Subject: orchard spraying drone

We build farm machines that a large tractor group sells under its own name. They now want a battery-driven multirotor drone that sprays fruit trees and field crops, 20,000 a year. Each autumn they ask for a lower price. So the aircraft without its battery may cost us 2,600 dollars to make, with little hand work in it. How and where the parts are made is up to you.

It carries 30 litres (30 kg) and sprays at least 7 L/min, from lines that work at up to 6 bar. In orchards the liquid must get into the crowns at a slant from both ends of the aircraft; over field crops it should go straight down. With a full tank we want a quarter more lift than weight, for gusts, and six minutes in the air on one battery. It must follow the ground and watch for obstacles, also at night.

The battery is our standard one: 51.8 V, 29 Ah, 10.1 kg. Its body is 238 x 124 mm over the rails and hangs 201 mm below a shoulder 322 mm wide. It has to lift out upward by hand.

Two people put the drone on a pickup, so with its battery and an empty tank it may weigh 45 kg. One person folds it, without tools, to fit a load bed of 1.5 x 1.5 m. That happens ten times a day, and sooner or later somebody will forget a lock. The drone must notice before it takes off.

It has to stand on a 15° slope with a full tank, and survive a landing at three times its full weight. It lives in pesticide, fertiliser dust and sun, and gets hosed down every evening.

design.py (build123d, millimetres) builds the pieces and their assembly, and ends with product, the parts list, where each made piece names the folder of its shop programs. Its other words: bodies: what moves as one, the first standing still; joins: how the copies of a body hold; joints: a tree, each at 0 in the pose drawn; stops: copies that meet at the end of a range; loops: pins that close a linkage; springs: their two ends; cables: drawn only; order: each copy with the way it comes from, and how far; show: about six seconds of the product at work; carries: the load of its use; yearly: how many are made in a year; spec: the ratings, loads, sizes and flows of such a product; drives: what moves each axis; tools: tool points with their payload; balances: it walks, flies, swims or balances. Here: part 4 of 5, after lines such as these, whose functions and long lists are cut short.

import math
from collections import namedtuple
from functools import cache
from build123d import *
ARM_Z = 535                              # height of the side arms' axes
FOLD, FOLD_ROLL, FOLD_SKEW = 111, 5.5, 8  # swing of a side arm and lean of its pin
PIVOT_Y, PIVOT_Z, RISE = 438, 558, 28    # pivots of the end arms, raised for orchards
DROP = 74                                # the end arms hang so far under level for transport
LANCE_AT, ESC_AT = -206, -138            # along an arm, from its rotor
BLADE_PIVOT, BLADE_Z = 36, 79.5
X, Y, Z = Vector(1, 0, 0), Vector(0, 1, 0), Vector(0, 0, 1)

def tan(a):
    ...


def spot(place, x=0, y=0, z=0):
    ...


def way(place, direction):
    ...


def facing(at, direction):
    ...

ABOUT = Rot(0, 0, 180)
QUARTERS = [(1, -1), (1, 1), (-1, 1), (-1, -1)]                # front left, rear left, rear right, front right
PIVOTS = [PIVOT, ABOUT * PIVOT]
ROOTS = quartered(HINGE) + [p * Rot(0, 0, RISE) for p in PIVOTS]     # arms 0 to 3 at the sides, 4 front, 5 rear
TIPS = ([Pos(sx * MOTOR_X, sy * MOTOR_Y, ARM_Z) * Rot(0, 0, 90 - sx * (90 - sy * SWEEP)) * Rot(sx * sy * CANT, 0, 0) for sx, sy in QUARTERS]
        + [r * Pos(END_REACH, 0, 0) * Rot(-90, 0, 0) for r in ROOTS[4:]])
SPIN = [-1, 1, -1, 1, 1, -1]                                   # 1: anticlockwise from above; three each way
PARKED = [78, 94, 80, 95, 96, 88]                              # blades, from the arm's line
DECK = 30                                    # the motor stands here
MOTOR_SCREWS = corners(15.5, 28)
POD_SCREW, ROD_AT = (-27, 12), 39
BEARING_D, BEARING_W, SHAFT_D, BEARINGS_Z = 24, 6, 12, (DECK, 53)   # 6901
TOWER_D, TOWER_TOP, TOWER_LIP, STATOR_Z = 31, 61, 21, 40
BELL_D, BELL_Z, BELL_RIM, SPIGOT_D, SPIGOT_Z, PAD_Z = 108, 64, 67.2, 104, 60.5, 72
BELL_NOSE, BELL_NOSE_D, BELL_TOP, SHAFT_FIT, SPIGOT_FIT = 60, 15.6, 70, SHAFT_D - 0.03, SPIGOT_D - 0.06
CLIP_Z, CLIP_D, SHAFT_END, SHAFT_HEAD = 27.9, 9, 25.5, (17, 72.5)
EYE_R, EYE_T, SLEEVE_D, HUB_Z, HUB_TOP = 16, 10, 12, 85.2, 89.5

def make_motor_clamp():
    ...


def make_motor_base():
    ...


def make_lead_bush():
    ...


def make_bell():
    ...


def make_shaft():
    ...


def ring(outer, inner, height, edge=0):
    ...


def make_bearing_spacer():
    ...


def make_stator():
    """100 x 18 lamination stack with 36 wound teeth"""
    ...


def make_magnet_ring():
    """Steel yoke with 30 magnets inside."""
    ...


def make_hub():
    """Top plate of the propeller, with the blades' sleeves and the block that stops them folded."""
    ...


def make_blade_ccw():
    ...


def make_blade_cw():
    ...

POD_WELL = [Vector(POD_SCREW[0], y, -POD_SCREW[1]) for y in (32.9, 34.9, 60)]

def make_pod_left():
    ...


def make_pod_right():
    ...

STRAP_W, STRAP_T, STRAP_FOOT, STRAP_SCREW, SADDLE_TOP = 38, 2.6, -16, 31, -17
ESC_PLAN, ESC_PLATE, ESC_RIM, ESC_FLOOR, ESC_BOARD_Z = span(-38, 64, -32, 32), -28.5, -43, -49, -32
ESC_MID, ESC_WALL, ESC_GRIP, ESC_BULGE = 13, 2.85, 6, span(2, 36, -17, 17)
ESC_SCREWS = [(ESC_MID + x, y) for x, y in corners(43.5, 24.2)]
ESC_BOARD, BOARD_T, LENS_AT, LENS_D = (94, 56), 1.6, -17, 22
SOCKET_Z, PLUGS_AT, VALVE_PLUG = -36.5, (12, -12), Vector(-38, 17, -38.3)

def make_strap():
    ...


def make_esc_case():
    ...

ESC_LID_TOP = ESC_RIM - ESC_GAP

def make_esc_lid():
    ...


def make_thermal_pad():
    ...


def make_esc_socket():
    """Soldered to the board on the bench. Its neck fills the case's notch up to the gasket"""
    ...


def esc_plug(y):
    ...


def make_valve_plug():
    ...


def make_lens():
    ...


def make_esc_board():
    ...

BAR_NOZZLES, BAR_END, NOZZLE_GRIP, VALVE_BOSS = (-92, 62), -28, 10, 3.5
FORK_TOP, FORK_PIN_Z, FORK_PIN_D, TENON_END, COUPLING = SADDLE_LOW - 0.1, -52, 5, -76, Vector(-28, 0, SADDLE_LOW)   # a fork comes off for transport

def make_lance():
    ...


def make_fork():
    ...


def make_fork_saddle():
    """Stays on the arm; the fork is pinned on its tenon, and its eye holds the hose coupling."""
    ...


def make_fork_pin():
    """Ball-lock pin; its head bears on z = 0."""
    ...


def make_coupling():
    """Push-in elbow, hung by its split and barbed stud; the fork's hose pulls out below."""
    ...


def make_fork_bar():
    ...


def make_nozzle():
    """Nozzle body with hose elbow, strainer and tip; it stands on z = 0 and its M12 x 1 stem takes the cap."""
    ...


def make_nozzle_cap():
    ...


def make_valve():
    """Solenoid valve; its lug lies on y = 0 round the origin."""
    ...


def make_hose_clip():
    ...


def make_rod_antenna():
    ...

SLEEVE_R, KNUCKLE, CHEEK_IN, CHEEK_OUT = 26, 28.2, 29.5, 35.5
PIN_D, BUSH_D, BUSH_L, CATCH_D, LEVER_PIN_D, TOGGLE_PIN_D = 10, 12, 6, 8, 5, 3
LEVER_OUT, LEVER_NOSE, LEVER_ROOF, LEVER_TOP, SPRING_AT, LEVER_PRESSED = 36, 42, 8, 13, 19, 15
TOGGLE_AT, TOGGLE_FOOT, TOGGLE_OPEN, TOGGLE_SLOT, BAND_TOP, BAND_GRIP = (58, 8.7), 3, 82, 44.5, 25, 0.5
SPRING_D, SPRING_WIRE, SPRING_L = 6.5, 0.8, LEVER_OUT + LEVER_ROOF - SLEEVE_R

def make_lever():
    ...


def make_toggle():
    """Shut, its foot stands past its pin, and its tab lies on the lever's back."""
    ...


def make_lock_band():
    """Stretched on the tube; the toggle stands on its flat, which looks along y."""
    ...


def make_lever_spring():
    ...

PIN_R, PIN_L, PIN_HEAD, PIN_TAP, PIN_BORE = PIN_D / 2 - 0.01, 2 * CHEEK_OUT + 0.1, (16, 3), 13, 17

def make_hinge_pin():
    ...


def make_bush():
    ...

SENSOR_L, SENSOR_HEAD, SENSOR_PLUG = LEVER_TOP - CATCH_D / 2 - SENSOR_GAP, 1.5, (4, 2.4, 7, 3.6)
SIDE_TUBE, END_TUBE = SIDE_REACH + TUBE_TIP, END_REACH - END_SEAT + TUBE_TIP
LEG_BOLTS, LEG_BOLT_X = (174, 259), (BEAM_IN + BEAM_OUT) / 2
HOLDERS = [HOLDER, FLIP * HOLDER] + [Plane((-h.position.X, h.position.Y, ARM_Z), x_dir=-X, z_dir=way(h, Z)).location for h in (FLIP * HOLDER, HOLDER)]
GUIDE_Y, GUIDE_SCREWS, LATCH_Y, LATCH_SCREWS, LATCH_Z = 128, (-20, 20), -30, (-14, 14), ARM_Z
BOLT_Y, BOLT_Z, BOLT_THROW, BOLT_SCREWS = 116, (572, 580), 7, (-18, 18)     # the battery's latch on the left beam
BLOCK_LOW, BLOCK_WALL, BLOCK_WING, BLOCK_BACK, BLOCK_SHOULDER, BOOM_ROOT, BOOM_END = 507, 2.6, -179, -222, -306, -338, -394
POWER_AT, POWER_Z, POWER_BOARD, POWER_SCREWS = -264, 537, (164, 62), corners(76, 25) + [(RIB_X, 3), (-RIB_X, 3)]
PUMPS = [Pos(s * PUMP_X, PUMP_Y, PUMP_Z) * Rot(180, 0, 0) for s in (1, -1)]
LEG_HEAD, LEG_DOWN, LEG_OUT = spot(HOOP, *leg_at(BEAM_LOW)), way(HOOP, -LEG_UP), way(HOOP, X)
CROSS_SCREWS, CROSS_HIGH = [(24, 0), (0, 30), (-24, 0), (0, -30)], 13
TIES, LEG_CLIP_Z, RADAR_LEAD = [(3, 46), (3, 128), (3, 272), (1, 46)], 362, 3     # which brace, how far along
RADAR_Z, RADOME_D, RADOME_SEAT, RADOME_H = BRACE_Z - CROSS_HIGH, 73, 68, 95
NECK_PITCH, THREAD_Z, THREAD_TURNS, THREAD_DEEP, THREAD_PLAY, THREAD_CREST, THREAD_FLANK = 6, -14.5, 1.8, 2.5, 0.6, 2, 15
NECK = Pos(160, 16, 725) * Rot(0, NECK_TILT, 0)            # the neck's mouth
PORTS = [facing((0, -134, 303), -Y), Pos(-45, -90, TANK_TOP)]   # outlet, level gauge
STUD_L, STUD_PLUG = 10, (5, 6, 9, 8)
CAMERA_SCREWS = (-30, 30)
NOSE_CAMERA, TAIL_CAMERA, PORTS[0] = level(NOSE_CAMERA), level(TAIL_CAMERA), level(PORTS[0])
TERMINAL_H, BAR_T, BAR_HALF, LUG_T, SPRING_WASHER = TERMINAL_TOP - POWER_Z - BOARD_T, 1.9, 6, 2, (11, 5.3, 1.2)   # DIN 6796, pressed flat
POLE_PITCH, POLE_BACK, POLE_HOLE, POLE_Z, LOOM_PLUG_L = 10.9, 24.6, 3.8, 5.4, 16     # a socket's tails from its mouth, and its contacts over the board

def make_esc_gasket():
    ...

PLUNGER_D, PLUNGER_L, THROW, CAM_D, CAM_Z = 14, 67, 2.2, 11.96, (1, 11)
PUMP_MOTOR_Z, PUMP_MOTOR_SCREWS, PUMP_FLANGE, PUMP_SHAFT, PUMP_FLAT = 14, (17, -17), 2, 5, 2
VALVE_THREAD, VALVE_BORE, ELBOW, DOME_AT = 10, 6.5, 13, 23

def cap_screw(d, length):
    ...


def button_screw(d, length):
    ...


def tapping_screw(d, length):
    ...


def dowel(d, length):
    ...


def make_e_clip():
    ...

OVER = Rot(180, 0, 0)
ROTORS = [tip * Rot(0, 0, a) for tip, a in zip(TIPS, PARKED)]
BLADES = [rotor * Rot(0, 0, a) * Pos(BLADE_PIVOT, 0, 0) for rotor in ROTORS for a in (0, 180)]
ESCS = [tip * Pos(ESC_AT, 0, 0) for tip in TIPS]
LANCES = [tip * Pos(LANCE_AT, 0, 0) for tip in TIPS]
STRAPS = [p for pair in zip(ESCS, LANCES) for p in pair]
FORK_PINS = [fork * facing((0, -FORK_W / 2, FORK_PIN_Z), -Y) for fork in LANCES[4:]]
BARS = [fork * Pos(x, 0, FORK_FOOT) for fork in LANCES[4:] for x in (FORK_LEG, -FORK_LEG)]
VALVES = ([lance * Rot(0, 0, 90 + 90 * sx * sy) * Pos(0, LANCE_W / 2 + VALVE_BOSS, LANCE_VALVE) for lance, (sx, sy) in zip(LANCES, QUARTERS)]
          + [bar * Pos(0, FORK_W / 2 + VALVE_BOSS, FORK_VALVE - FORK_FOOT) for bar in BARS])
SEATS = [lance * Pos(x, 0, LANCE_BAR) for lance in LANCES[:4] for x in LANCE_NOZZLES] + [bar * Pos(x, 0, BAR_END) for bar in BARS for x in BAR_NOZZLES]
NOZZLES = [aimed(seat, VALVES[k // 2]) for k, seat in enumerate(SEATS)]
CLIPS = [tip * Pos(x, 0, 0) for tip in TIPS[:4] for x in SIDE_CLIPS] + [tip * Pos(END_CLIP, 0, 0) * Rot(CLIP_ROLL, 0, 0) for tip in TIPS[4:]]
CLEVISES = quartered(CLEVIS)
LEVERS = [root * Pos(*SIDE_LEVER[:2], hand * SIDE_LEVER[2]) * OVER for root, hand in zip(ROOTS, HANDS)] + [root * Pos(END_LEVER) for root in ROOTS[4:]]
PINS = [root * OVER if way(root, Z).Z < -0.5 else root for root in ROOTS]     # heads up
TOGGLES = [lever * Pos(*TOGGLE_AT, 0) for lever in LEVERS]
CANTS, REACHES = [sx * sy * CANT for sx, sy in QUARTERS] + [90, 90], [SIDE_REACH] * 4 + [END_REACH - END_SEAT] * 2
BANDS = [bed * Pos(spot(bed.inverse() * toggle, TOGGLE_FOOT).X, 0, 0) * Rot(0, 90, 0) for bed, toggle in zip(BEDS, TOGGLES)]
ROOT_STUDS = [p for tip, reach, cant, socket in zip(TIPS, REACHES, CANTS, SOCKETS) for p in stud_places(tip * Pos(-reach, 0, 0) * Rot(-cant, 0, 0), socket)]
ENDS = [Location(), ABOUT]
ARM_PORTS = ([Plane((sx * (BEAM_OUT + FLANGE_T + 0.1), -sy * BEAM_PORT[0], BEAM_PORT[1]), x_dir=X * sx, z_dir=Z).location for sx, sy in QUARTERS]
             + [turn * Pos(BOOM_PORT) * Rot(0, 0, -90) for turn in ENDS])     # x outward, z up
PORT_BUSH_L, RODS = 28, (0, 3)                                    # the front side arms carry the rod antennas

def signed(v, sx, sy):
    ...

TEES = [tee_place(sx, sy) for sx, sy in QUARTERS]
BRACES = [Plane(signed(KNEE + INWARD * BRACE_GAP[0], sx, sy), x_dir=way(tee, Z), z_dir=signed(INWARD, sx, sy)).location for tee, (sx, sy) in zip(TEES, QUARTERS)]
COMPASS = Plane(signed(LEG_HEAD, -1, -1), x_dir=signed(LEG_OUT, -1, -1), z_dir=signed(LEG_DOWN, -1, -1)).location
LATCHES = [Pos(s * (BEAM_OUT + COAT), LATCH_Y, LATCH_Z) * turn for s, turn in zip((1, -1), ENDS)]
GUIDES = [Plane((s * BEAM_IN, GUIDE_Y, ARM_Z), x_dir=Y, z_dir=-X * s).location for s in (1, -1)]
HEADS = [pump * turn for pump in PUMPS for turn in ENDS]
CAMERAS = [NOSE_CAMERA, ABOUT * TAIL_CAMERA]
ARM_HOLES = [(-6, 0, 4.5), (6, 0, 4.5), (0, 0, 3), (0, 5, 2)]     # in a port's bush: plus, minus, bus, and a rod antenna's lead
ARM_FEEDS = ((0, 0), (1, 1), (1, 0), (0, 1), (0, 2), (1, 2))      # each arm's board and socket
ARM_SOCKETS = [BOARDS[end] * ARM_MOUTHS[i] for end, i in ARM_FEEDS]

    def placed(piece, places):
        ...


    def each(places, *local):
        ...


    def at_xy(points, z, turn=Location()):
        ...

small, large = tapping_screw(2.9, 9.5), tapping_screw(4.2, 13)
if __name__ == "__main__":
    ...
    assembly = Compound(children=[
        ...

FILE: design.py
        *placed(make_bush(), each(ROOTS, Pos(0, 0, KNUCKLE), OVER * Pos(0, 0, KNUCKLE))),  # Bush
        *placed(make_hinge_pin(), each(PINS, Pos(0, 0, PIN_L / 2))),  # Hinge pin
        *placed(ring(12, 6.4, 1.6), each(PINS, OVER * Pos(0, 0, PIN_L / 2))),  # Pin washer
        *placed(button_screw(6, 12), each(PINS, OVER * Pos(0, 0, PIN_L / 2 + 1.6))),  # Pin screw
        *placed(make_lever(), LEVERS),  # Lock lever
        *placed(dowel(LEVER_PIN_D, 16), each(LEVERS, Pos(0, 0, -8))),  # Lever pin
        *placed(make_lever_spring(), each(LEVERS, facing((SPRING_AT, LEVER_ROOF, 0), -Y))),  # Lever spring
        *placed(make_toggle(), TOGGLES),  # Lock toggle
        *placed(dowel(TOGGLE_PIN_D, 16), each(TOGGLES, Pos(0, 0, -8))),  # Toggle pin
        *placed(make_lock_band(), BANDS),  # Lock band
        *placed(make_hose_clip(), CLIPS),  # Hose clip

        *placed(make_motor_clamp(), each(TIPS, Location(), OVER)),  # Motor clamp
        *placed(cap_screw(4, 65), each(TIPS, *at_xy(MOTOR_SCREWS, -DECK, OVER))),  # Motor screw
        *placed(make_motor_base(), TIPS),  # Motor base
        *placed(make_lead_bush(), TIPS),  # Lead bush
        *placed(make_stator(), each(TIPS, Pos(0, 0, STATOR_Z))),  # Stator
        *placed(ring(BEARING_D, 16.4, BEARING_W, 0.3), each(TIPS, *[Pos(0, 0, z) for z in BEARINGS_Z])),  # Bearing outer ring
        *placed(ring(15.8, SHAFT_D, BEARING_W, 0.3), each(TIPS, *[Pos(0, 0, z) for z in BEARINGS_Z])),  # Bearing inner ring
        *placed(make_bearing_spacer(), each(TIPS, Pos(0, 0, DECK + BEARING_W))),  # Bearing spacer
        *placed(make_shaft(), ROTORS),  # Rotor shaft
        *placed(ring(15.6, 12.2, 1), each(ROTORS, Pos(0, 0, BELL_NOSE - 1))),  # Preload spring
        *placed(ring(16, SHAFT_D + 0.1, 1), each(ROTORS, Pos(0, 0, DECK - 1))),  # Shaft shim
        *placed(make_e_clip(), each(ROTORS, Pos(0, 0, CLIP_Z))),  # Shaft clip
        *placed(make_bell(), ROTORS),  # Bell
        *placed(make_magnet_ring(), ROTORS),  # Magnet ring
        *placed(make_hub(), ROTORS),  # Hub
        *placed(button_screw(6, 25), each(BLADES, Pos(0, 0, HUB_TOP))),  # Blade screw
        *placed(ring(24, 13, 2.5), each(BLADES, Pos(0, 0, PAD_Z))),  # Blade washer
        *placed(ring(24, 13, 0.5), each(BLADES, Pos(0, 0, BLADE_Z + EYE_T / 2))),  # Wave washer
        *placed(make_blade_ccw(), each([b for k, b in enumerate(BLADES) if SPIN[k // 2] > 0], Pos(0, 0, BLADE_Z))),  # Blade CCW
        *placed(make_blade_cw(), each([b for k, b in enumerate(BLADES) if SPIN[k // 2] < 0], Pos(0, 0, BLADE_Z))),  # Blade CW
        *placed(make_pod_left(), TIPS),  # Pod left
        *placed(make_pod_right(), TIPS),  # Pod right
        *placed(small, each(TIPS, *[facing(signed(POD_WELL[1], 1, s), Y * s) for s in (1, -1)])),  # Pod screw
        *placed(make_rod_antenna(), each([TIPS[k] for k in RODS], Pos(ROD_AT, 0, -DECK))),  # Rod antenna

        *placed(make_esc_case(), ESCS),  # Controller case
        *placed(make_thermal_pad(), ESCS),  # Thermal pad
        *placed(make_esc_board(), each(ESCS, Pos(ESC_MID, 0, ESC_BOARD_Z) * OVER)),  # Controller board
        *placed(make_esc_lid(), ESCS),  # Controller lid
        *placed(make_esc_gasket(), each(ESCS, Pos(0, 0, ESC_LID_TOP))),  # Controller gasket
        *placed(make_esc_socket(), ESCS),  # Controller socket
        *placed(esc_plug(PLUGS_AT[0]), ESCS),  # Motor plug
        *placed(esc_plug(PLUGS_AT[1]), ESCS),  # Arm plug
        *placed(make_valve_plug(), each(ESCS, facing(VALVE_PLUG, -X))),  # Valve plug
        *placed(make_lens(), each(ESCS, Pos(LENS_AT, 0, ESC_FLOOR))),  # Light lens
        *placed(tapping_screw(2.9, 13), each(ESCS, *at_xy(ESC_SCREWS, ESC_BOARD_Z - BOARD_T - ESC_GRIP, OVER))),  # Controller screw
        *placed(make_strap(), STRAPS),  # Arm strap
        *placed(large, each(STRAPS, *[Pos(0, s * STRAP_SCREW, STRAP_FOOT + 3) for s in (1, -1)])),  # Strap screw
        *placed(make_lance(), LANCES[:4]),  # Lance
        *placed(make_fork(), LANCES[4:]),  # Orchard fork
        *placed(make_fork_saddle(), LANCES[4:]),  # Fork saddle
        *placed(make_fork_pin(), FORK_PINS),  # Fork pin
        *placed(make_coupling(), each(LANCES[4:], Pos(COUPLING))),  # Hose coupling
        *placed(make_fork_bar(), BARS),  # Fork bar
        *placed(large, each(BARS, Pos(0, 0, -3) * OVER)),  # Bar screw
        *placed(make_nozzle(), NOZZLES),  # Nozzle
        *placed(make_nozzle_cap(), each(SEATS, Pos(0, 0, -NOZZLE_GRIP))),  # Nozzle cap
        *placed(make_valve(), VALVES),  # Spray valve
        *placed(small, each(VALVES, facing((0, 2.5, 0), Y))),  # Valve screw
    ])


# ---------------------------------------------------------------- the product
DARK, BLACK, GREY, PALE = "#4a4b4d plastic", "#2b2b2d plastic", "#8f9193 plastic", "#a4a5a7 plastic"
PAINT, NYLON, DIECAST = "#424345 paint", "PA6-GF30", "aluminium A380"
MADE = {
    "Left beam": ("beam_left", "aluminium 6063-T6", PAINT), "Right beam": ("beam_right", "aluminium 6063-T6", PAINT),
    "End block": ("end_block", DIECAST, PAINT), "Pivot cheek": ("cheek", DIECAST, PAINT),
    "Left hinge base": ("hinge_base_left", DIECAST, PAINT), "Right hinge base": ("hinge_base_right", DIECAST, PAINT),
    "Left arm root": ("side_root_left", DIECAST, PAINT), "Right arm root": ("side_root_right", DIECAST, PAINT), "End arm root": ("end_root", DIECAST, PAINT),
    "Hinge pin": ("hinge_pin", "stainless steel 304", "stainless steel"), "Lock lever": ("lever", "alloy steel 42CrMo4", "#574a48 paint"),
    "Lever spring": ("lever_spring", "stainless steel 304", "stainless steel"), "Arm holder": ("holder", NYLON, DARK), "Cable saddle": ("cable_saddle", NYLON, DARK),
    "Lock toggle": ("toggle", DIECAST, PAINT), "Lock band": ("lock_band", "rubber EPDM", "#38393b rubber"), "Heel bush": ("heel_bush", "TPU", "black rubber"),
    "Tube plug": ("tube_plug", "aluminium 6061-T6", "aluminium"), "Fork saddle": ("fork_saddle", NYLON, DARK),
    "Landing hoop": ("hoop", "aluminium 6061-T6", PAINT), "Foot": ("foot", "rubber EPDM", "#38393b rubber"), "Brace": ("brace", "aluminium 6061-T6", PAINT),
    "Leg socket A": ("leg_socket_a", DIECAST, PAINT), "Leg socket B": ("leg_socket_b", DIECAST, PAINT),
    "Tee front": ("tee_front", NYLON, DARK), "Tee back": ("tee_back", NYLON, DARK), "Brace cross": ("brace_cross", NYLON, DARK),
    "Radome": ("radome", "ASA", "#77787a plastic"), "Tank": ("tank", "HDPE", PALE), "Tank port": ("tank_port", "HDPE", PALE),
    "Filler basket": ("basket", "PP", GREY), "Tank lid": ("tank_lid", "PP", "#625f52 plastic"), "Tank latch": ("tank_latch", NYLON, GREY),
    "Pump case": ("pump_case", NYLON, BLACK), "Pump head": ("pump_head", "PP-GF30", BLACK),
    "Plunger": ("plunger", "stainless steel 316", "stainless steel"), "Pump cam": ("pump_cam", "sintered stainless steel", "stainless steel"),
    "Power board": ("power_board", "FR4", "green"), "Flight board": ("flight_board", "FR4", "green"), "Spray board": ("spray_board", "FR4", "green"),
    "Controller board": ("esc_board", "FR4", "green"), "Deck": ("deck", NYLON, BLACK), "Module lid": ("module_lid", NYLON, BLACK), "Rear lid": ("rear_lid", NYLON, BLACK),
    "Block gasket": ("block_gasket", "foam", "black rubber"), "Socket gasket": ("socket_gasket", "silicone", "black rubber"), "Controller gasket": ("esc_gasket", "silicone", "black rubber"),
    "Bus bar": ("bus_bar", "copper", "zinc"), "Battery guide": ("battery_guide", NYLON, BLACK), "Nose cover": ("nose_cover", "ASA", GREY), "Nose tray": ("nose_tray", "ASA", DARK), "Chin": ("chin", "ASA", GREY),
    "Tail cover": ("tail_cover", "ASA", GREY), "Tail tray": ("tail_tray", "ASA", DARK),
    "Motor clamp": ("motor_clamp", DIECAST, PAINT), "Motor base": ("motor_base", DIECAST, "aluminium"), "Bell": ("bell", DIECAST, "#2b2b2d paint"),
    "Bearing spacer": ("bearing_spacer", "aluminium 6061-T6", "aluminium"), "Rotor shaft": ("shaft", "stainless steel 304", "stainless steel"),
    "Hub": ("hub", DIECAST, PAINT), "Blade CCW": ("blade_ccw", NYLON, BLACK), "Blade CW": ("blade_cw", NYLON, BLACK),
    "Pod left": ("pod_left", NYLON, DARK), "Pod right": ("pod_right", NYLON, DARK),
    "Controller case": ("esc_case", DIECAST, "#b9babc paint"), "Controller lid": ("esc_lid", NYLON, BLACK), "Light lens": ("lens", "PC", "clear"),
    "Arm strap": ("strap", NYLON, "#5c5d5f plastic"), "Lance": ("lance", NYLON, DARK), "Orchard fork": ("fork", NYLON, DARK), "Fork bar": ("fork_bar", NYLON, DARK),
    "Nozzle cap": ("nozzle_cap", "acetal (POM)", "#f58a30 plastic")}
STANDARD = {   # machine screws come with a locking patch (DIN 267-28), and the lids' screws with a sealing ring, that their names leave out
    "ISO4762 M5x35": ["Base screw"], "ISO7089 M5": ["Base washer"], "ISO7380 M5x12": ["Cheek screw", "Lug screw"], "ISO7380 M5x10": ["Terminal screw"],
    "ISO4762 M6x90": ["Leg bolt"], "ISO4762 M4x35": ["Radar screw"], "ISO4762 M4x65": ["Motor screw"],
    "ISO4762 M3x20": ["Pump motor screw"], "ISO7380 M3x8": ["Camera screw"], "ISO7380 M6x12": ["Pin screw"], "ISO7380 M6x25": ["Blade screw"],
    "TAPPING 2.9x9.5": ["Board screw", "Spray board screw", "Radio screw", "Pod screw", "Valve screw"], "TAPPING 2.9x13": ["Tee screw", "Head screw", "Module screw", "Controller screw"],
    "TAPPING 4.2x9.5": ["Holder screw", "Leg screw", "Saddle screw", "Battery latch screw"], "TAPPING 4.2x25": ["Pump screw"],
    "TAPPING 4.2x13": ["Meter screw", "Deck screw", "Socket screw", "Lid screw", "Relief screw", "Tray screw", "Strap screw", "Bar screw", "Latch screw", "Guide screw"],
    "TAPPING 4.2x16": ["Cover screw"],
    "ISO7089 M6": ["Pin washer", "Leg washer"], "NYLON M12": ["Blade washer"],
    "DIN6799 9": ["Shaft clip"], "BEARING 6901": ["Bearing outer ring", "Bearing inner ring"],
    "ORING 100x3": ["Lid seal"]}
MOTOR, PUMP_MOTOR, RADAR = "frameless outrunner motor 100 x 18, 77 rpm/V, 52 V 3600 W", "brushless motor 42 mm with driver, 52 V 80 W", "radar 24 GHz with scan motor 12 V 12 W"
LATCH, PLIES = "sprung slide latch, 7 mm throw", "with an insulating glass ply inside and out, its cut ends and holes sealed with resin"
UNITS = {   # what it is sold as, finish, material, grams
    "Side tube": (f"carbon fibre tube 45 x 42 x {SIDE_TUBE} {PLIES}", "#3a3b3d plastic", "carbon fibre", 250),
    "Side tube B": (f"carbon fibre tube 45 x 42 x {SIDE_TUBE} {PLIES}, drilled for the other hand", "#3a3b3d plastic", "carbon fibre", 250),
    "End tube": (f"carbon fibre tube 45 x 42 x {END_TUBE} {PLIES}", "#3a3b3d plastic", "carbon fibre", 145),
    "Stator": (MOTOR, "copper", "steel", 400), "Magnet ring": (MOTOR, "#6e6f72 paint", "steel", 170),
    "Catch pin": ("hardened dowel pin ISO 8734 8 x 70", "stainless steel", "stainless steel 420", 27), "Lever pin": ("hardened dowel pin ISO 8734 5 x 16", "stainless steel", "stainless steel 420", 2.4),
    "Toggle pin": ("coiled spring pin ISO 8750 3 x 16", "stainless steel", "stainless steel 304", 0.6), "Cheek dowel": ("dowel pin ISO 2338 4 x 12", "stainless steel", "stainless steel 304", 1.2),
    "Root stud": ("grooved drive stud 5 x 5", "blackened steel", "stainless steel 304", 1.3), "Fork pin": ("ball-lock pin 5 x 25", "blackened steel", "stainless steel 304", 7),
    "Hose coupling": ("push-in elbow 10 mm with snap-in stud", DARK, "PP", 5),
    "Controller socket": ("sealed board socket, 3 + 2 contacts of 80 A with right-angle solder tails, 5 signal contacts on a plugged lead", BLACK, "PA6-GF30", 26),
    "Motor plug": ("sealed plug, 3 x 80 A", BLACK, "PA6-GF30", 10), "Arm plug": ("sealed plug, 2 x 80 A and 5 signal contacts", BLACK, "PA6-GF30", 9),
    "Arm socket": ("keyed right-angle board socket, 2 contacts of 100 A continuous", "yellow plastic", "PA6-GF30", 11),
    "Loom plug": ("keyed plug, 2 contacts of 100 A continuous, for 6 mm2", "yellow plastic", "PA6-GF30", 9),
    "Board terminal": ("tinned solder terminal M5, 85 A", "zinc", "brass", 5), "Link lug": ("cranked tinned cable lug 25 mm2 M5, with insulating sleeve", "zinc", "copper", 9),
    "Terminal washer": ("conical spring washer DIN 6796 5, free height 1.55", "stainless steel", "spring steel", 0.7),
    "Sensor plug": ("sealed push-on elbow plug, 3 contacts", "black rubber", "TPU", 0.4), "Radar plug": ("sealed push-on elbow plug, 4 contacts", "black rubber", "TPU", 1.5),
    "Antenna plug": ("sealed push-on coaxial elbow plug", "black rubber", "TPU", 2),
    "Compass": ("potted three-axis compass 12 V with CAN, on its mast for a 24.6 mm bore", BLACK, "PA6-GF30", 38),
    "Valve plug": ("sealed panel socket 7 mm, 3 A, with its plug", BLACK, "PA6", 2),
    "Breather": ("membrane breather IP67 for an 8 mm hole", "black rubber", "TPE", 1), "Damper": ("damping grommet 4.3 with spacer sleeve", "grey rubber", "silicone", 0.3),
    "Plunger seal": ("lip seal 14 x 20 x 4", "black rubber", "rubber FKM", 1.2), "Plunger bush": ("plain bearing 14 x 16 x 8, chemical-resistant polymer", BLACK, "PTFE", 0.6),
    "Suction dome": ("diaphragm pulsation damper M10 x 1, 3 mL, with O-ring", "white plastic", "PP", 4),
    "Relief valve": ("relief valve 6 bar, 5 L/min, with hose nuts", "white plastic", "PP", 14),
    "Cam bearing": ("sealed stainless ball bearing 6701, 12 x 18 x 4", "stainless steel", "stainless steel 420", 3), "Shaft shim": ("bearing shim 12 x 16 x 1", "steel", "spring steel", 0.7),
    "Lid vent": ("rubber vent valve for an 8 mm hole", "black rubber", "rubber FKM", 1), "Basket gasket": ("flat gasket 103 x 108 x 1", "black rubber", "rubber FKM", 2),
    "Battery latch": (LATCH, BLACK, "zinc", 40), "Battery bolt": (LATCH, GREY, "zinc", 18),
    "Preload spring": ("wave spring washer 12.2 x 15.6, free height 1.6", "steel", "spring steel", 0.4),
    "Bush": ("flanged plain bearing 10 x 12 x 7, fibre-filled polymer for 80 MPa", BLACK, "PA6-GF30", 0.6), "Hose clip": ("tube clip 45 with hose eye 11", DARK, "PA6", 3),
    "Lock sensor": ("flush proximity switch M6 12 V with socket, 1.5 mm on steel", BLACK, "stainless steel 304", 3),
    "Nozzle": ("nozzle body with hose nut, strainer and tip", "#3d4245 plastic", "PP", 12), "Spray valve": ("solenoid valve 12 V 3 W with hose nuts, normally shut", DARK, "PP", 45),
    "Rod antenna": ("rod antenna 2.4 GHz", DARK, "TPE", 12), "Positioning antenna": ("RTK helix antenna", GREY, "ASA", 25),
    "Upward radar": ("radar module 24 GHz 12 V 4 W", GREY, "ASA", 30), "Camera": ("camera with two searchlights 12 V 8 W", BLACK, "PC", 45),
    "Radar base": (RADAR, DARK, "aluminium", 190), "Radar scanner": (RADAR, "green", "FR4", 70), "Radio": ("radio module with two video inputs 12 V 6 W", BLACK, "aluminium", 80),
    "Pump stator": (PUMP_MOTOR, BLACK, "steel", 85), "Pump rotor": (PUMP_MOTOR, "steel", "steel", 50),
    "Inlet valve": ("suction check valve M10 x 1 with O-ring, swivel tail and hose nut", "white plastic", "PP", 4), "Outlet valve": ("delivery check valve M10 x 1 with O-ring and hose nut", "white plastic", "PP", 2),
    "Base sleeve": ("spacer sleeve 8 x 5.5 x 18.4", "aluminium", "aluminium", 1.3), "Leg sleeve": ("spacer sleeve 10 x 6.6 x 77.5", "aluminium", "aluminium", 9),
    "Floor bush": ("split sealing grommet 24 for 1 x 4 and 6 x 3, with blanking pins", "black rubber", "TPE", 1.6), "Link bush": ("split sealing grommet 24 for 2 x 10", "black rubber", "TPE", 1.2),
    "Port bush": ("split sealing grommet 24 x 28 for 2 x 4.5 and 1 x 3", "black rubber", "TPE", 13),
    "Antenna port bush": ("split sealing grommet 24 x 28 for 2 x 4.5, 1 x 3 and 1 x 2", "black rubber", "TPE", 13), "Lead bush": ("open oblong grommet 13.5 x 26", "black rubber", "TPE", 0.3),
    "Wave washer": ("light wave spring washer 13 x 24, free height 1.5, 80 N/mm", "stainless steel", "spring steel", 0.7),
    "Holder pad": ("self-adhesive rubber pad 5 x 12 x 3.8", "black rubber", "rubber EPDM", 0.3),
    "Thermal pad": ("self-adhesive thermal gap pad 2.5 mm, 3 W/mK", "grey rubber", "silicone", 9), "Cable tie": ("cable tie 4.8", DARK, "PA6", 1), "Leg clip": ("cable clip for 28 mm tube", DARK, "PA6", 4),
    "Flowmeter": ("two-channel electromagnetic flowmeter 12 V 1 W", BLACK, "PP", 90),
    "Outlet strainer": ("strainer elbow M16 with O-ring and hose nut", "#3c3b35 plastic", "PP", 25), "Level gauge": ("liquid level probe 12 V with O-ring", GREY, "PP", 70),
    "Battery socket": ("sealed blade socket 60 V 450 A with floating contacts, 3 a pole and 2 for CAN, and bus bars", BLACK, "PA6-GF30", 170),
    "Battery": ("lithium battery pack 14S 51.8 V 29 Ah with protection, thermistor, fuse, switch and CAN", "#333436 plastic", "PC-ABS", 10100)}


def axial(male, d, pitch, z0, z1, x=0, y=0):
    return {"male": male, "d": d, "pitch": pitch, "from": [x, y, z0], "to": [x, y, z1]}


THREADS = {
    "Lock sensor": [axial(True, 6, 1, 0, -SENSOR_L)], "Rod antenna": [axial(True, 6, 1, 0, 7)], "Nozzle": [axial(True, 12, 1, -20, -33)],
    "Positioning antenna": [axial(True, 12, 1.5, 0, -STUD_L)], "Upward radar": [axial(True, 12, 1.5, 0, -STUD_L)], "Board terminal": [axial(False, 5, 0.8, 0, -TERMINAL_H)],
    "Inlet valve": [axial(True, VALVE_THREAD, 1, 0, -5.5), axial(False, VALVE_THREAD, 1, DOME_AT, DOME_AT - 6.5)],
    "Outlet valve": [axial(True, VALVE_THREAD, 1, 0, -5.5)], "Suction dome": [axial(True, VALVE_THREAD, 1, 0, -5)],
    "Outlet strainer": [axial(True, 16, 1.5, 0, -10)], "Level gauge": [axial(True, 16, 1.5, 0, -10)],
    "Camera": [axial(False, 3, 0.5, 0, 7, x) for x in CAMERA_SCREWS], "Radar base": [axial(False, 4, 0.7, 0, -11, x, y) for x, y in CROSS_SCREWS],
    "Pump stator": [axial(False, 3, 0.5, 0, 5, 0, y) for y in PUMP_MOTOR_SCREWS]}
pieces = {name: dict(folder=folder, material=material, finish=finish) for name, (folder, material, finish) in MADE.items()}
pieces |= {name: {"bought": kind} for kind, names in STANDARD.items() for name in names}

pieces |= {name: dict(bought=kind, finish=finish, material=material, grams=grams) for name, (kind, finish, material, grams) in UNITS.items()}
for name, threads in THREADS.items():
    pieces[name]["threads"] = threads
pieces["Lid seal"]["material"] = "rubber FKM"


def one(piece, k=0):
    return f"{piece}-{k + 1}"


def some(piece, k, count):
    """The copies of the k-th set of count."""
    return [one(piece, k * count + i) for i in range(count)]


ARMS = ["front left", "rear left", "rear right", "front right", "front", "rear"]
ROOT = some("Left arm root", 0, 2) + some("Right arm root", 0, 2) + some("End arm root", 0, 2)
BASE = some("Left hinge base", 0, 2) + some("Right hinge base", 0, 2)
TUBE = [one(hand, k) for k in (0, 1) for hand in ("Side tube", "Side tube B")] + some("End tube", 0, 2)
LANCE = some("Lance", 0, 4) + some("Orchard fork", 0, 2)
BLADE_PAIR = [some("Blade CCW" if s > 0 else "Blade CW", SPIN[:k].count(s), 2) for k, s in enumerate(SPIN)]
CLIP = [some("Hose clip", k, 2) for k in range(4)] + [[one("Hose clip", 8)], [one("Hose clip", 9)]]
VALVE = [[k] for k in range(4)] + [[4, 5], [6, 7]]         # each valve feeds two nozzles
CATCH = [one("Catch pin", k) for k in (0, 1, 2, 3, 4, 7)]
ROD = dict(zip(RODS, some("Rod antenna", 0, 2)))
PORT_BUSH = dict(zip(RODS, some("Antenna port bush", 0, 2))) | dict(zip([k for k in range(6) if k not in RODS], some("Port bush", 0, 4)))
STUD = some("Positioning antenna", 0, 2) + ["Upward radar-1"]
STUD_LEAD, LIDS = some("Antenna plug", 0, 2) + ["Radar plug-1"], ["Module lid-1", "Rear lid-1"]
SWING = [f"{arm} fold" for arm in ARMS[:4]] + [f"{arm} tilt" for arm in ARMS[4:]]
PIN_OUT, FORK_OFF = 32, 46

bodies, joins, joints, stops, drives, springs, loops = {"frame": []}, [], [], [], [], [], []


def joint(name, on, moves, place, kind="hinge", axis=Z, **more):
    joints.append({"name": name, "type": kind, "on": on, "moves": moves, "at": place.position, "axis": way(place, axis), **more})


def folded_blades(k):
    """Rotor k turned so that its folded blades trail outward."""
    return {f"{ARMS[k]} rotor": SPIN[k] * ((TRAIL[k] - PARKED[k] + 180) % 360 - 180), f"{ARMS[k]} blade 1": 90, f"{ARMS[k]} blade 2": -90}


def unlocked(k):
    return {f"{ARMS[k]} toggle": TOGGLE_OPEN, f"{ARMS[k]} lever": LEVER_PRESSED}


TRAIL = [155, 25, 155, 25]
for k, name in enumerate(ARMS):
    arm, rotor, lever, toggle, side = f"{name} arm", f"{name} rotor", f"{name} lever", f"{name} toggle", k < 4
    spray = [LANCE[k]] + [c for v in VALVE[k] for c in [one("Spray valve", v), one("Valve screw", v), *some("Nozzle", v, 2), *some("Nozzle cap", v, 2)]]
    bodies[arm] = ([ROOT[k], TUBE[k], *CLIP[k], *(spray if side else [one("Fork saddle", k - 4), one("Hose coupling", k - 4)]), *([ROD[k]] if k in ROD else [])]
                   + [one(p, k) for p in ("Lever pin", "Lever spring", "Lock band", "Heel bush", "Tube plug", "Motor base", "Lead bush", "Stator", "Bearing spacer", "Pod left", "Pod right",
                                          "Controller case", "Thermal pad", "Controller board", "Controller gasket", "Controller lid", "Light lens", "Controller socket", "Motor plug", "Arm plug", "Valve plug")]
                   + [c for p in ("Bush", "Root stud", "Motor clamp", "Bearing outer ring", "Pod screw", "Arm strap") for c in some(p, k, 2)]
                   + [c for p in ("Motor screw", "Controller screw", "Strap screw") for c in some(p, k, 4)])
    bodies[rotor] = ([one(p, k) for p in ("Rotor shaft", "Preload spring", "Shaft shim", "Shaft clip", "Bell", "Magnet ring", "Hub")]
                     + [c for p in ("Bearing inner ring", "Blade screw", "Blade washer", "Wave washer") for c in some(p, k, 2)])
    bodies[lever], bodies[toggle] = [one(p, k) for p in ("Lock lever", "Toggle pin", "Lock sensor", "Sensor plug")], [one("Lock toggle", k)]
    joins += [[TUBE[k], ROOT[k], "glue"], [one("Lever pin", k), ROOT[k], "press"], [one("Stator", k), one("Motor base", k), "glue"],
              [one("Magnet ring", k), one("Bell", k), "glue"], [one("Rotor shaft", k), one("Bell", k), "press"], [one("Light lens", k), one("Controller lid", k), "glue"],
              [one("Thermal pad", k), one("Controller case", k), "glue"], [one("Lead bush", k), one("Motor base", k), "press"],
              [PORT_BUSH[k], BASE[k] if side else one("End block", k - 4), "press"], [one("Tube plug", k), TUBE[k], "glue"], [one("Lock band", k), TUBE[k], "press"],
              [one("Toggle pin", k), one("Lock lever", k), "press"], [one("Controller socket", k), one("Controller case", k), "glue"], [one("Valve plug", k), one("Controller case", k), "glue"],
              [one("Controller socket", k), one("Controller board", k), "solder"], [one("Arm socket", k), one("Power board", ARM_FEEDS[k][0]), "solder"],
              [one("Loom plug", k), one("Arm socket", k), "press"], [one("Sensor plug", k), one("Lock sensor", k), "press"]]
    joins += [[one(plug, k), one("Controller socket", k), "press"] for plug in ("Motor plug", "Arm plug")]
    joins += [[c, ROOT[k], "press"] for c in [*some("Bush", k, 2), *some("Root stud", k, 2), one("Heel bush", k)]]
    joins += [[c, TUBE[k], "clamp"] for c in CLIP[k] + some("Motor clamp", k, 2) + some("Arm strap", k, 2)]
    joins += [[c, one("Motor base", k), "press"] for c in some("Bearing outer ring", k, 2)]
    joins += [[c, one("Rotor shaft", k), "press"] for c in some("Bearing inner ring", k, 2)]   # a push fit, along which the preload spring moves them
    first = unlocked(k)
    if side:   # the rear arms fold first, forward and down; then the front arms, back and up
        mate, holder = {0: 1, 3: 2}.get(k), (1, 0, 3, 2)[k]
        if mate:
            first |= folded_blades(mate) | unlocked(mate) | {SWING[mate]: FOLD}
        joint(SWING[k], "frame", arm, ROOTS[k], range=[0, FOLD], after=folded_blades(k) | first,
              holds_by=[one("Holder pad", 2 * holder), TUBE[k]] if mate else [one("Lock lever", k), CATCH[k]])
        stops += [{"joint": SWING[k], "at": 0, "between": [ROOT[k], BASE[k]]}, {"joint": SWING[k], "at": FOLD, "between": [TUBE[k], one("Arm holder", holder)]}]
        joins += [[CATCH[k], BASE[k], "press"]] + [[c, one("Arm holder", k), "glue"] for c in some("Holder pad", k, 2)]
    else:
        pins, fork, fork_pin = some("Catch pin", 0, 3 * k - 5)[-3:], f"{name} fork", f"{name} fork pin"
        bodies[fork], bodies[fork_pin] = spray + some("Fork bar", k - 4, 2) + some("Bar screw", k - 4, 2), [one("Fork pin", k - 4)]
        joint(SWING[k], "frame", arm, ROOTS[k], range=[-RISE - DROP, 0], after=first | {fork_pin: PIN_OUT, fork: FORK_OFF}, holds_by=[one("Lock lever", k), CATCH[k]])
        joint(fork_pin, arm, fork_pin, FORK_PINS[k - 4], "slide", range=[0, PIN_OUT], comes_out=True)
        joint(fork, arm, fork, LANCES[k] * Pos(0, 0, FORK_PIN_Z), "slide", -Z, range=[0, FORK_OFF], comes_out=True, after={fork_pin: PIN_OUT}, holds_by=[one("Fork pin", k - 4), LANCE[k]])
        stops += [{"joint": SWING[k], "at": at, "between": [ROOT[k], c]} for at, c in zip((0, -RISE - DROP), pins[1:])]
        stops += [{"joint": fork_pin, "at": 0, "between": [one("Fork pin", k - 4), LANCE[k]]}, {"joint": fork, "at": 0, "between": [LANCE[k], one("Fork saddle", k - 4)]}]
        joins += [[c, cheek, "press"] for c in pins for cheek in some("Pivot cheek", k - 4, 2)] + [[one("Hose coupling", k - 4), one("Fork saddle", k - 4), "snap"]]
        joins += [[c, one("End block", k - 4), "press"] for c in some("Cheek dowel", k - 4, 2)]
    joint(lever, arm, lever, LEVERS[k], axis=-Z, range=[0, LEVER_PRESSED], after={toggle: TOGGLE_OPEN})
    joint(toggle, lever, toggle, TOGGLES[k], axis=-Z, range=[0, TOGGLE_OPEN], holds_by=[one("Lock band", k), one("Lock toggle", k)])
    stops += [{"joint": lever, "at": at, "between": [one("Lock lever", k), c]} for at, c in ((0, CATCH[k]), (LEVER_PRESSED, ROOT[k]))]
    stops += [{"joint": toggle, "at": at, "between": [one("Lock toggle", k), one("Lock lever", k)]} for at in (0, TOGGLE_OPEN)]
    springs.append({"copy": one("Lever spring", k), "from": [arm, spot(LEVERS[k], SPRING_AT, LEVER_ROOF - SPRING_L)], "to": [lever, spot(LEVERS[k], SPRING_AT, LEVER_ROOF)]})
    joint(rotor, arm, rotor, TIPS[k] * Pos(0, 0, STATOR_Z), axis=Z * SPIN[k])
    drives.append({"joint": rotor, "by": [one("Stator", k), one("Magnet ring", k)], "rated": 7, "peak": 8.6, "speed": 19800, "brake": False})
    for i, blade in enumerate(BLADE_PAIR[k]):
        body = f"{name} blade {i + 1}"
        bodies[body] = [blade]
        joint(body, rotor, body, BLADES[2 * k + i] * Pos(0, 0, BLADE_Z), range=[-90, 90], holds_by=[one("Wave washer", 2 * k + i), blade])
        stops += [{"joint": body, "at": at, "between": [blade, one("Hub", k)]} for at in (-90, 90)]

for k, name in enumerate(("left", "right")):
    shaft, plunger = f"{name} pump", f"{name} plunger"
    bodies[shaft], bodies[plunger] = [one("Pump rotor", k), one("Pump cam", k), one("Cam bearing", k)], [one("Plunger", k)]
    joins += [[one("Pump cam", k), one("Pump rotor", k), "press"], [one("Cam bearing", k), one("Pump cam", k), "glue"]]
    joins += [join for h in (2 * k, 2 * k + 1) for join in ([one("Plunger bush", h), one("Pump case", k), "press"], [one("Plunger seal", h), one("Pump head", h), "press"])]
    joint(shaft, "frame", shaft, PUMPS[k] * Pos(0, 0, PUMP_MOTOR_Z))
    joint(plunger, "frame", plunger, PUMPS[k], "slide", X, range=[-THROW, THROW])
    loops.append({"between": [plunger, shaft], "type": "slot", "at": spot(PUMPS[k], 0, THROW, 3), "axis": way(PUMPS[k], Z), "along": way(PUMPS[k], Y)})
    drives.append({"joint": shaft, "by": [one("Pump stator", k), one("Pump rotor", k)], "rated": 0.25, "peak": 0.5, "speed": 18000, "brake": False})

bodies |= {"scanner": ["Radar scanner-1"], "battery": ["Battery-1"], "battery bolt": ["Battery bolt-1"], "lid": ["Tank lid-1", "Lid seal-1", "Lid vent-1"]}
joint("radar scan", "frame", "scanner", Pos(0, 0, RADAR_Z - 30))
drives.append({"joint": "radar scan", "by": ["Radar base-1", "Radar scanner-1"], "rated": 0.02, "peak": 0.05, "speed": 5400, "brake": False})
joint("battery", "frame", "battery", Pos(0, GUIDE_Y, ARM_Z), "slide", range=[0, 210], comes_out=True, after={"battery latch": BOLT_THROW},
      holds_by=["Battery bolt-1", "Battery-1"])
joint("battery latch", "frame", "battery bolt", Pos(LEG_BOLT_X, BOLT_Y, sum(BOLT_Z) / 2), "slide", X, range=[0, BOLT_THROW])
stops += [{"joint": "battery", "at": 0, "between": ["Battery-1", "Left beam-1"]}]
stops += [{"joint": "battery latch", "at": at, "between": ["Battery bolt-1", "Battery latch-1"]} for at in (0, BOLT_THROW)]
joint("lid", "frame", "lid", NECK, "screw", pitch=NECK_PITCH, range=[0, 1080], comes_out=True)
joins += [[c, "Tank-1", "weld"] for c in some("Tank port", 0, 2)] + [["Radome-1", "Radar base-1", "glue"], ["Chin-1", "Nose tray-1", "glue"]]
joins += [[c, "Tank lid-1", "press"] for c in ("Lid seal-1", "Lid vent-1")]   # the seal is stretched on and the vent buttoned in
joins += [[c, one("End block", k), "press"] for k in (0, 1) for c in [*some("Floor bush", k, 2), one("Link bush", k)]]
joins += [["Floor bush-5", "Module lid-1", "press"], ["Breather-1", "Module lid-1", "press"], ["Breather-2", "Rear lid-1", "press"]]
joins += [[c, "Flight board-1", "press"] for c in some("Damper", 0, 4)]
joins += [[c, one("Power board", k), "solder"] for k in (0, 1) for c in some("Board terminal", k, 6)]
joins += [[plug, c, "press"] for plug, c in zip(STUD_LEAD, STUD)] + [["Compass-1", "Landing hoop-2", "press"]]
joins += [[c, lid, "press"] for c, lid in zip(some("Block gasket", 0, 2), LIDS)]   # the sponge is wider than its groove
joins += [[one("Cable tie", k), one("Brace", q), "clamp"] for k, (q, along) in enumerate(TIES)] + [["Leg clip-1", "Landing hoop-2", "clamp"]]
joins += [[c, one("Landing hoop", k), "press"] for k in (0, 1) for c in some("Foot", k, 2)]   # stretched over the tube
for k, (sx, sy) in enumerate(QUARTERS):
    joins += [[one(half, k), c, "clamp"] for half in ("Tee front", "Tee back") for c in (one("Brace", k), one("Landing hoop", sx < 0))]
    joins += [[c, one("Brace", k), "clamp"] for c in some("Brace cross", 0, 2)]


# ---------------------------------------------------------------- order of assembly
# Cables and hoses go in with the pieces and plugs at their ends, and have no steps of their own
def put(copies, direction=None, travel=40, place=Location(), **more):
    step = {"put": [copies] if isinstance(copies, str) else list(copies), **more}
    return step | {"from": way(place, direction), "travel": travel} if direction is not None else step


def group(name, steps, direction, travel, place=Location()):
    return [{"group": name, "steps": steps}, put("@" + name, direction, travel, place)]


def bearing(k):
    return [one("Bearing outer ring", k), one("Bearing inner ring", k)]


def motor_steps(k):
    tip = TIPS[k]
    bell = [put(one("Bell", k)), put(one("Rotor shaft", k), Z, 50, tip), put(one("Magnet ring", k), -Z, 45, tip), put(one("Preload spring", k), -Z, 45, tip)]
    # The shaft goes into the upper bearing while the tower is open below, where a tubular anvil backs the inner ring.
    # The lower bearing follows under a sleeve that bears on both its rings, with the shaft's head on the anvil and the base clamped by its rim.
    return [put(one("Motor base", k)), put(bearing(2 * k + 1), -Z, 35, tip), put(one("Lead bush", k), Z, 35, tip), put(one("Stator", k), Z, 30, tip),
            *group(f"bell {k + 1}", bell, Z, 45, tip), put(one("Bearing spacer", k), -Z, 30, tip), put(bearing(2 * k), -Z, 15, tip),
            put(one("Shaft shim", k), -Z, 10, tip), put(one("Shaft clip", k), -X, 50, ROTORS[k])]


def controller_steps(k):
    tip = TIPS[k]
    steps = [put(one("Controller case", k)), put(one("Valve plug", k), -X, 15, tip), put(one("Thermal pad", k), -Z, 30, tip),
             *group(f"controller board {k + 1}", [put(one("Controller board", k)), put(one("Controller socket", k), -Z, 15, tip)], -Z, 30, tip)]
    return steps + [put(c, -Z, 30, tip) for c in [*[one(p, k) for p in ("Controller gasket", "Controller lid", "Light lens")], some("Controller screw", k, 4)]]


def lance_steps(k):
    tip, steps = TIPS[k], [put(LANCE[k])]
    for v in VALVE[k]:
        if k > 3:
            steps += [put(one("Fork bar", v - 4), -Z, 20, tip), put(one("Bar screw", v - 4), -Z, 40, tip)]
        steps += [put(n, path=[way(tip, Z * 40), way(tip, -Y * 50)]) for n in some("Nozzle", v, 2)]
        steps += [put(some("Nozzle cap", v, 2), -Z, 30, tip), put(one("Spray valve", v), Y, 30, VALVES[v]), put(one("Valve screw", v), Y, 30, VALVES[v])]
    if k > 3:
        steps += [put(one("Fork saddle", k - 4), Z, FORK_OFF, tip), put(one("Fork pin", k - 4), -Y, PIN_OUT, tip), put(one("Hose coupling", k - 4), -Z, 10, tip)]
    return steps


def arm_steps(k):
    tip, root = TIPS[k], ROOTS[k]
    bushes, clamps, straps, pod_screws = (some(p, k, 2) for p in ("Bush", "Motor clamp", "Arm strap", "Pod screw"))
    steps = [put(ROOT[k]), put(bushes[0], Z, 15, root), put(bushes[1], -Z, 15, root), put(one("Heel bush", k), -X, 45, tip), put(TUBE[k], X, 70, tip),
             *[put(one("Root stud", i), Z, 10, ROOT_STUDS[i]) for i in (2 * k, 2 * k + 1)], put(one("Lock band", k), X, 700, tip), put(CLIP[k], X, 680, tip), put(one("Tube plug", k), X, 45, tip),
             put(clamps[0], Z, 30, tip), put(clamps[1], -Z, 30, tip), *group(f"motor {k + 1}", motor_steps(k), Z, 20, tip), put(some("Motor screw", k, 4), -Z, 70, tip),
             *group(f"lance {k + 1}", lance_steps(k), -Z, FORK_OFF, tip), *group(f"controller {k + 1}", controller_steps(k), -Z, 20, tip),
             put(straps, Z, 50, tip), put(some("Strap screw", k, 4), Z, 50, tip), put([one("Motor plug", k), one("Arm plug", k)], X, 12, tip),
             put(one("Pod left", k), Y, 70, tip), put(pod_screws[0], Y, 40, tip), put(one("Pod right", k), -Y, 70, tip), put(pod_screws[1], -Y, 40, tip)]
    if k in ROD:
        steps.append(put(ROD[k], -Z, 30, tip))
    lever = LEVERS[k]
    lock = [put(one("Lock lever", k)), put(one("Lock sensor", k), Y, 12, lever), put(one("Lock toggle", k), Y, 30, lever), put(one("Toggle pin", k), Z, 20, lever)]
    socket, port = ARM_SOCKETS[k], ARM_PORTS[k]
    free = spot(socket, 45, 0, POLE_Z)
    aside = spot(port, spot(port.inverse(), *free).X) - free
    # With the arm held beside its hinge, its loom's plugs go in through the port to the open box, and the split bush is shut round the leads
    loom = [put(one("Loom plug", k), path=[way(socket, X * 45), aside, way(port, X * 75)]), put(PORT_BUSH[k], X, 30, port)]
    return [{"group": f"arm {k + 1}", "steps": steps}, *loom, put(f"@arm {k + 1}", X, 80, root), put(one("Hinge pin", k), Z, 80, PINS[k]), put(one("Pin washer", k), -Z, 10, PINS[k]),
            put(one("Pin screw", k), -Z, 15, PINS[k]), put(one("Lever spring", k), Y, 20, lever),
            {"group": f"lock {k + 1}", "steps": lock}, put(f"@lock {k + 1}", path=[way(lever, Y * 9), way(lever, (20, 25, 0))]),
            put(one("Lever pin", k), Z if k > 3 or way(lever, Z).Z > 0 else -Z, 25, lever), put(one("Sensor plug", k), Y, 6, lever)]


def pump_steps(k):
    pump, heads = PUMPS[k], (2 * k, 2 * k + 1)
    steps = [put(one("Pump case", k)), *[put(one("Plunger bush", h), X, 15, HEADS[h]) for h in heads], put(one("Plunger", k), X, 65, pump)]
    for h in heads:
        steps += [*group(f"head {h + 1}", [put(one("Pump head", h)), put(one("Plunger seal", h), -X, 12, HEADS[h])], X, 15, HEADS[h]), put(some("Head screw", h, 2), X, 30, HEADS[h])]
        steps += [put(one("Inlet valve", h), Y, 12), put(one("Suction dome", h), Y, 12), put(one("Outlet valve", h), -Y, 12)]
    motor = [put([one("Pump stator", k), one("Pump rotor", k)]), put(one("Pump cam", k), -Z, 14, pump), put(one("Cam bearing", k), -Z, 12, pump)]
    steps += [*group(f"pump motor {k + 1}", motor, Z, 20, pump), put(some("Pump motor screw", k, 2), -Z, 30, pump)]
    return [*group(f"pump {k + 1}", steps, -Z, 40), put(some("Pump screw", k, 2), -Z, 50)]


order = [put("Left beam-1"), put(some("Base sleeve", 0, 8), -X, 25), put(some("End block", 0, 2), -X, 20),
         *group("right beam", [put("Right beam-1"), put(some("Base sleeve", 1, 8), X, 25)], -X, 20)]
for k, (sx, sy) in enumerate(QUARTERS):
    base = [put(BASE[k]), put(CATCH[k], Z, 80, CLEVISES[k])]
    order += [*group(f"hinge {k + 1}", base, X * sx, 20), put(some("Base washer", k, 4), X * sx, 60), put(some("Base screw", k, 4), X * sx, 60)]
for k, pivot in enumerate(PIVOTS):
    cheeks = some("Pivot cheek", k, 2)    # pressed together on the bench, on pins that keep their bores in line
    clevis = [put(cheeks[1]), put(some("Catch pin", 0, 3 * k + 7)[-3:], Z, 15, pivot), put(cheeks[0], Z, 15, pivot)]
    order += [*group(f"clevis {k + 1}", clevis, X, 60, pivot), put(some("Cheek dowel", k, 2), Z, 15, pivot)]
    order += [put(some("Cheek screw", 2 * k + i, 4), Z * s, 20, pivot) for i, s in enumerate((1, -1))]
for k, turn in enumerate(ENDS):
    legs = [q for q, (sx, sy) in enumerate(QUARTERS) if (sx < 0) == k]
    hoop = [put(one("Landing hoop", k)), put(some("Foot", k, 2) + ["Leg clip-1"] * k, along=one("Landing hoop", k)), *[put("Compass-1", -Z, 210, COMPASS)] * k,
            put(one("Leg socket A", k), -LEG_DOWN, 45, turn), put(one("Leg socket B", k), signed(-LEG_DOWN, 1, -1), 45, turn),
            put([one("Leg screw", q) for q in legs], LEG_OUT, 15, turn)]
    order += [put(some("Leg sleeve", k, 4), -Z, 85), *group(f"hoop {k + 1}", hoop, -Z, 20), put(some("Leg washer", k, 4), Z), put(some("Leg bolt", k, 4), Z, 100)]
order += group("braces", [put(["Radar base-1", "Radar scanner-1"]), put("Radome-1", -Z, 90), put("Brace cross-2", Z), put(some("Brace", 0, 4), Z),
                          put("Brace cross-1", Z), put(some("Radar screw", 0, 4), Z)], -Z, 60)
for k, tee in enumerate(TEES):
    order += [put(one("Tee back", k), -Z, 25, tee), put(one("Tee front", k), Z, 25, tee), put(some("Tee screw", k, 4), Z, 20, tee)]
order += [put(some("Cable tie", 0, 4), in_place="opened"), *pump_steps(0), *pump_steps(1), put("Flowmeter-1", -Z), put(some("Meter screw", 0, 2), -Z),
          put(some("Relief valve", 0, 2), -Z), put(some("Relief screw", 0, 2), -Z, 60)]
for k in (0, 1):
    soldered = some("Board terminal", k, 6) + [one("Arm socket", arm) for arm, (end, i) in enumerate(ARM_FEEDS) if end == k]
    order += [*group(f"power board {k + 1}", [put(one("Power board", k)), put(soldered, Z, 15)], Z, 60), put(some("Board screw", k, 6), Z, 60)]
for k, guide in enumerate(GUIDES):
    order += [put(one("Battery guide", k), Z, 20, guide), put(some("Guide screw", k, 2), Z, 60, guide)]
for k, (tray, screws) in enumerate((("Nose tray-1", some("Tray screw", 0, 3)), ("Tail tray-1", ["Tray screw-4", "Tray screw-5"]))):
    steps = [put(tray), put(one("Camera", k), Z, 15, CAMERAS[k]), put(some("Camera screw", k, 2), -Z, 12, CAMERAS[k])] + [put("Chin-1", Z, 20)] * (k == 0)
    order += [*group(f"tray {k + 1}", steps, -Z, 75), put(screws, -Z, 80)]
tank = [put("Tank-1"), put("Tank port-1", Z, 15, PORTS[0]), put("Tank port-2", Z, 15), put("Level gauge-1", Z, 420), put("Basket gasket-1", Z, 15, NECK),
        put("Filler basket-1", Z, 60, NECK)]
order += [*group("tank", tank, Z, 320), put("Outlet strainer-1", Z, 45, PORTS[0])]
for k, latch in enumerate(LATCHES):
    order += [put(one("Tank latch", k), X, 20, latch), put(some("Latch screw", k, 2), X, 50, latch)]
for k, turn in enumerate(ENDS):
    order += [put(some("Cable saddle", k, 2), X, 30, turn), put(some("Saddle screw", k, 2), X, 20, turn)]
for k, holder in enumerate(HOLDERS):
    order += [put(one("Arm holder", k), X, 20, holder), put(some("Holder screw", k, 2), X, 30, holder), put(some("Holder pad", k, 2), X, 20, holder)]
# The boxes stay open until every lead is in: the split floor bushes go round the leads whose plugs and lugs have passed, then come the arms
order += [put(some("Floor bush", 0, 4) + some("Link bush", 0, 2), Z, 60), *[step for k in range(6) for step in arm_steps(k)],
          put([*some("Bus bar", 0, 2), "Battery socket-1"], Z), put(some("Socket screw", 0, 2), Z), put(some("Link lug", 0, 4), Z), put(some("Terminal washer", 0, 12), Z),
          put(some("Terminal screw", 0, 8) + some("Lug screw", 0, 4), Z), put("Deck-1", Z), put(some("Deck screw", 0, 4), Z),
          *group("flight board", [put("Flight board-1"), put(some("Damper", 0, 4), in_place="opened")], Z, 40), put(["Spray board-1", "Radio-1"], Z),
          put(some("Module screw", 0, 4) + some("Spray board screw", 0, 4) + some("Radio screw", 0, 2), Z), put("Socket gasket-1", Z)]
for k, turn in enumerate(ENDS):     # each lid comes down behind the nose of its end arm's lever
    order += [{"group": f"box lid {k + 1}", "steps": [put(LIDS[k]), put(one("Block gasket", k), -Z, 10)]}, put(f"@box lid {k + 1}", path=[Z * 12, way(turn, Y * 2), Z * 50])]
# The three leads that leave the hood are long enough to be plugged in under the lifted nose cover
nose = [put("Nose cover-1"), put(STUD, Z, 15), put(STUD_LEAD, -Z, 8)]
order += [put(some("Lid screw", 0, 16), Z, 50), put(["Floor bush-5", *some("Breather", 0, 2)], Z, 15),
          *group("nose", nose, Z, 170), put("Tail cover-1", Z, 120), put(some("Cover screw", 0, 8), Z, 80)]
for k, tip in enumerate(TIPS):
    order += [put(c, Z, 30, tip) for c in (some("Blade washer", k, 2), BLADE_PAIR[k], some("Wave washer", k, 2), one("Hub", k), some("Blade screw", k, 2))]
order += [{"group": "lid", "steps": [put("Tank lid-1"), put("Lid seal-1", -Z, 30, NECK), put("Lid vent-1", Z, 20, NECK)]},
          put("@lid", Z, 25, NECK, lead=NECK_PITCH, at=NECK.position), put(["Battery latch-1", "Battery bolt-1"], X, 30),
          put(some("Battery latch screw", 0, 2), Z), put("Battery-1", Z, 260, aside={"Battery bolt-1": X * BOLT_THROW})]


# ---------------------------------------------------------------- cables and hoses
# 51.8 V, 333 A: battery (button, fuse, protection) -> socket's bus bars -> rear power board, and by two 25 mm2 links side by side to the front one's bars.
#   Every bar and lug is held on its terminal by an M5 screw and a conical spring washer.
#   Each rotor, 69 A at its peak: 80 A fuse and 100 A socket on the nearer power board -> loom plug -> two 6 mm2 leads in the arm -> arm plug -> controller board
#   -> motor plug -> three phase leads. Each controller measures its current, and the flight board keeps their sum under the battery's.
#   Each pump, 1.5 A: 3 A fuse and socket on the front power board -> the motor's own driver; its speed from the spray board.
# 12 V, 5 A, from each power board's converter; every socket has a fuse of its own and 3 A contacts:
#   front, 3.2 A: flight board with radio 0.9 A, scanning radar 1 A, upward radar 0.3 A, camera 0.7 A, spray board with flowmeter and level gauge 0.3 A, compass 0.02 A;
#   rear, 1.6 A at most: camera, and through the trunk the flight board's second supply.
# 12 V, 1 A, from each controller board: its gate drivers, its arm's lock sensor, and through a fuse its arm's valves. They shut without power.
# Two CAN buses start at the flight board: one to the front power board, one through the trunk to the rear one. Each goes on to three controllers,
#   which also report their arm's lock; the front one to spray board, radars, camera and compass, the rear one to camera and battery.
# Video: each camera -> its power board -> the flight board's cable or the trunk -> radio. Each positioning antenna has its own receiver; the pair gives the heading,
#   and the compass in the front right leg stands in when they lose their fix.
# The rotors have neither brake nor encoder. The battery's button cuts everything; in flight the remote stops the motors.
# Liquid: strainer -> both pumps -> relief valves (back to the suction side over 6 bar) -> flowmeter -> one main along each side -> valves -> nozzles.
WIRE, RED, HOSE, FITTING = "black rubber", "red rubber", "#f2f2f0 rubber", "#55565a plastic"
cables = []


def on(body, place, *points):
    """Corners of a cable's way, fixed to a body; a fourth number is the bend's radius, or None where the cable hangs free between its neighbours."""
    return [(body, spot(place, *tuple(p)[:3]), *tuple(p)[3:]) for p in points]


def fixed(*points, sx=1, sy=1):
    return [(body, signed(p, sx, sy), *r) for body, p, *r in on("frame", Location(), *points)]


def lay(d, finish, path):
    """Straight from corner to corner, with bends of three diameters or more."""
    heads = [(b[1] - a[1]).normalized() for a, b in zip(path, path[1:])]
    points = [[*path[0][:2], heads[0]]]
    for (body, corner, *radius), into, out in zip(path[1:], heads, heads[1:]):
        if radius == [None]:
            continue
        reach = max([3 * d, *radius]) * tan(into.get_angle(out) / 2)
        points += [[body, corner - into * reach, into], [body, corner + out * reach, out]] if reach > 1 else [[body, corner, into + out]]
    cables.append({"d": d, "finish": finish, "through": points + [[*path[-1][:2], heads[-1]]]})


def tee(body, at, run, branch, d):
    run, branch = Vector(run).normalized() * 1.3 * d, Vector(branch).normalized() * 1.5 * d
    lay(d + 1, FITTING, [(body, at - run), (body, at + run)])
    lay(d + 1, FITTING, [(body, at), (body, at + branch)])


def power(at, z):
    """Over a point of the front power board."""
    return at[0], POWER_AT + at[1], z


def esc(at, z=ESC_BOARD_Z - BOARD_T):
    """Under a point of a controller's board, seen from the rotor."""
    return ESC_AT + ESC_MID + at[0], -at[1], z


def rear(path):
    return [(body, spot(ABOUT, *p), *r) for body, p, *r in path]


def through_hinge(k, aside, up):
    """From the port's bush through the heel bush, and under the pin of an end arm; x runs along the arm."""
    arm, seat = f"{ARMS[k]} arm", TIPS[k] * Pos(-REACHES[k], aside, up)
    bush = on("frame", ARM_PORTS[k], (-PORT_BUSH_L - 9, aside, up), (2.5, aside, up))
    if k < 4:
        return bush + on("frame", ARM_PORTS[k], (12, aside, up, 25)) + on(arm, seat, (0, 0, 0, 40), (70, 0, 0))
    return bush + on("frame", ARM_PORTS[k], (PIVOT_Y + BOOM_END + 2, aside, up, None)) + on(arm, seat, (-6, 0, -9), (20, 0, -6.5), (70, 0, 0))


def along_tube(k, aside, up):
    """In waves, which give the slack that folding takes."""
    return on(f"{ARMS[k]} arm", TIPS[k], *[(x, aside, up + 12 * (-1) ** i) for i, x in enumerate(range(120 - REACHES[k], -70, 36))], (-40, aside, up))


def into_arm(k, lead):
    """Each lead has its own hole in the port's bush and its own braided sleeve. They cross the hinge in a row along its pin, so that each bends by itself."""
    along, off, d = ARM_HOLES[lead]
    return through_hinge(k, *((-off, along) if k < 4 else (along, off))) + along_tube(k, *((-2.3, 0), (2.3, 0), (0, -3.6), (0, 3.3))[lead])


def to_plug(k, y, plug_y, x=24.2):
    """Round the tube's end, through the clamp's window and back to a controller's plug."""
    return on(f"{ARMS[k]} arm", TIPS[k], (x, y, 0), (x, y, SOCKET_Z), (-30, plug_y, SOCKET_Z), (ESC_AT + 89, plug_y, SOCKET_Z))
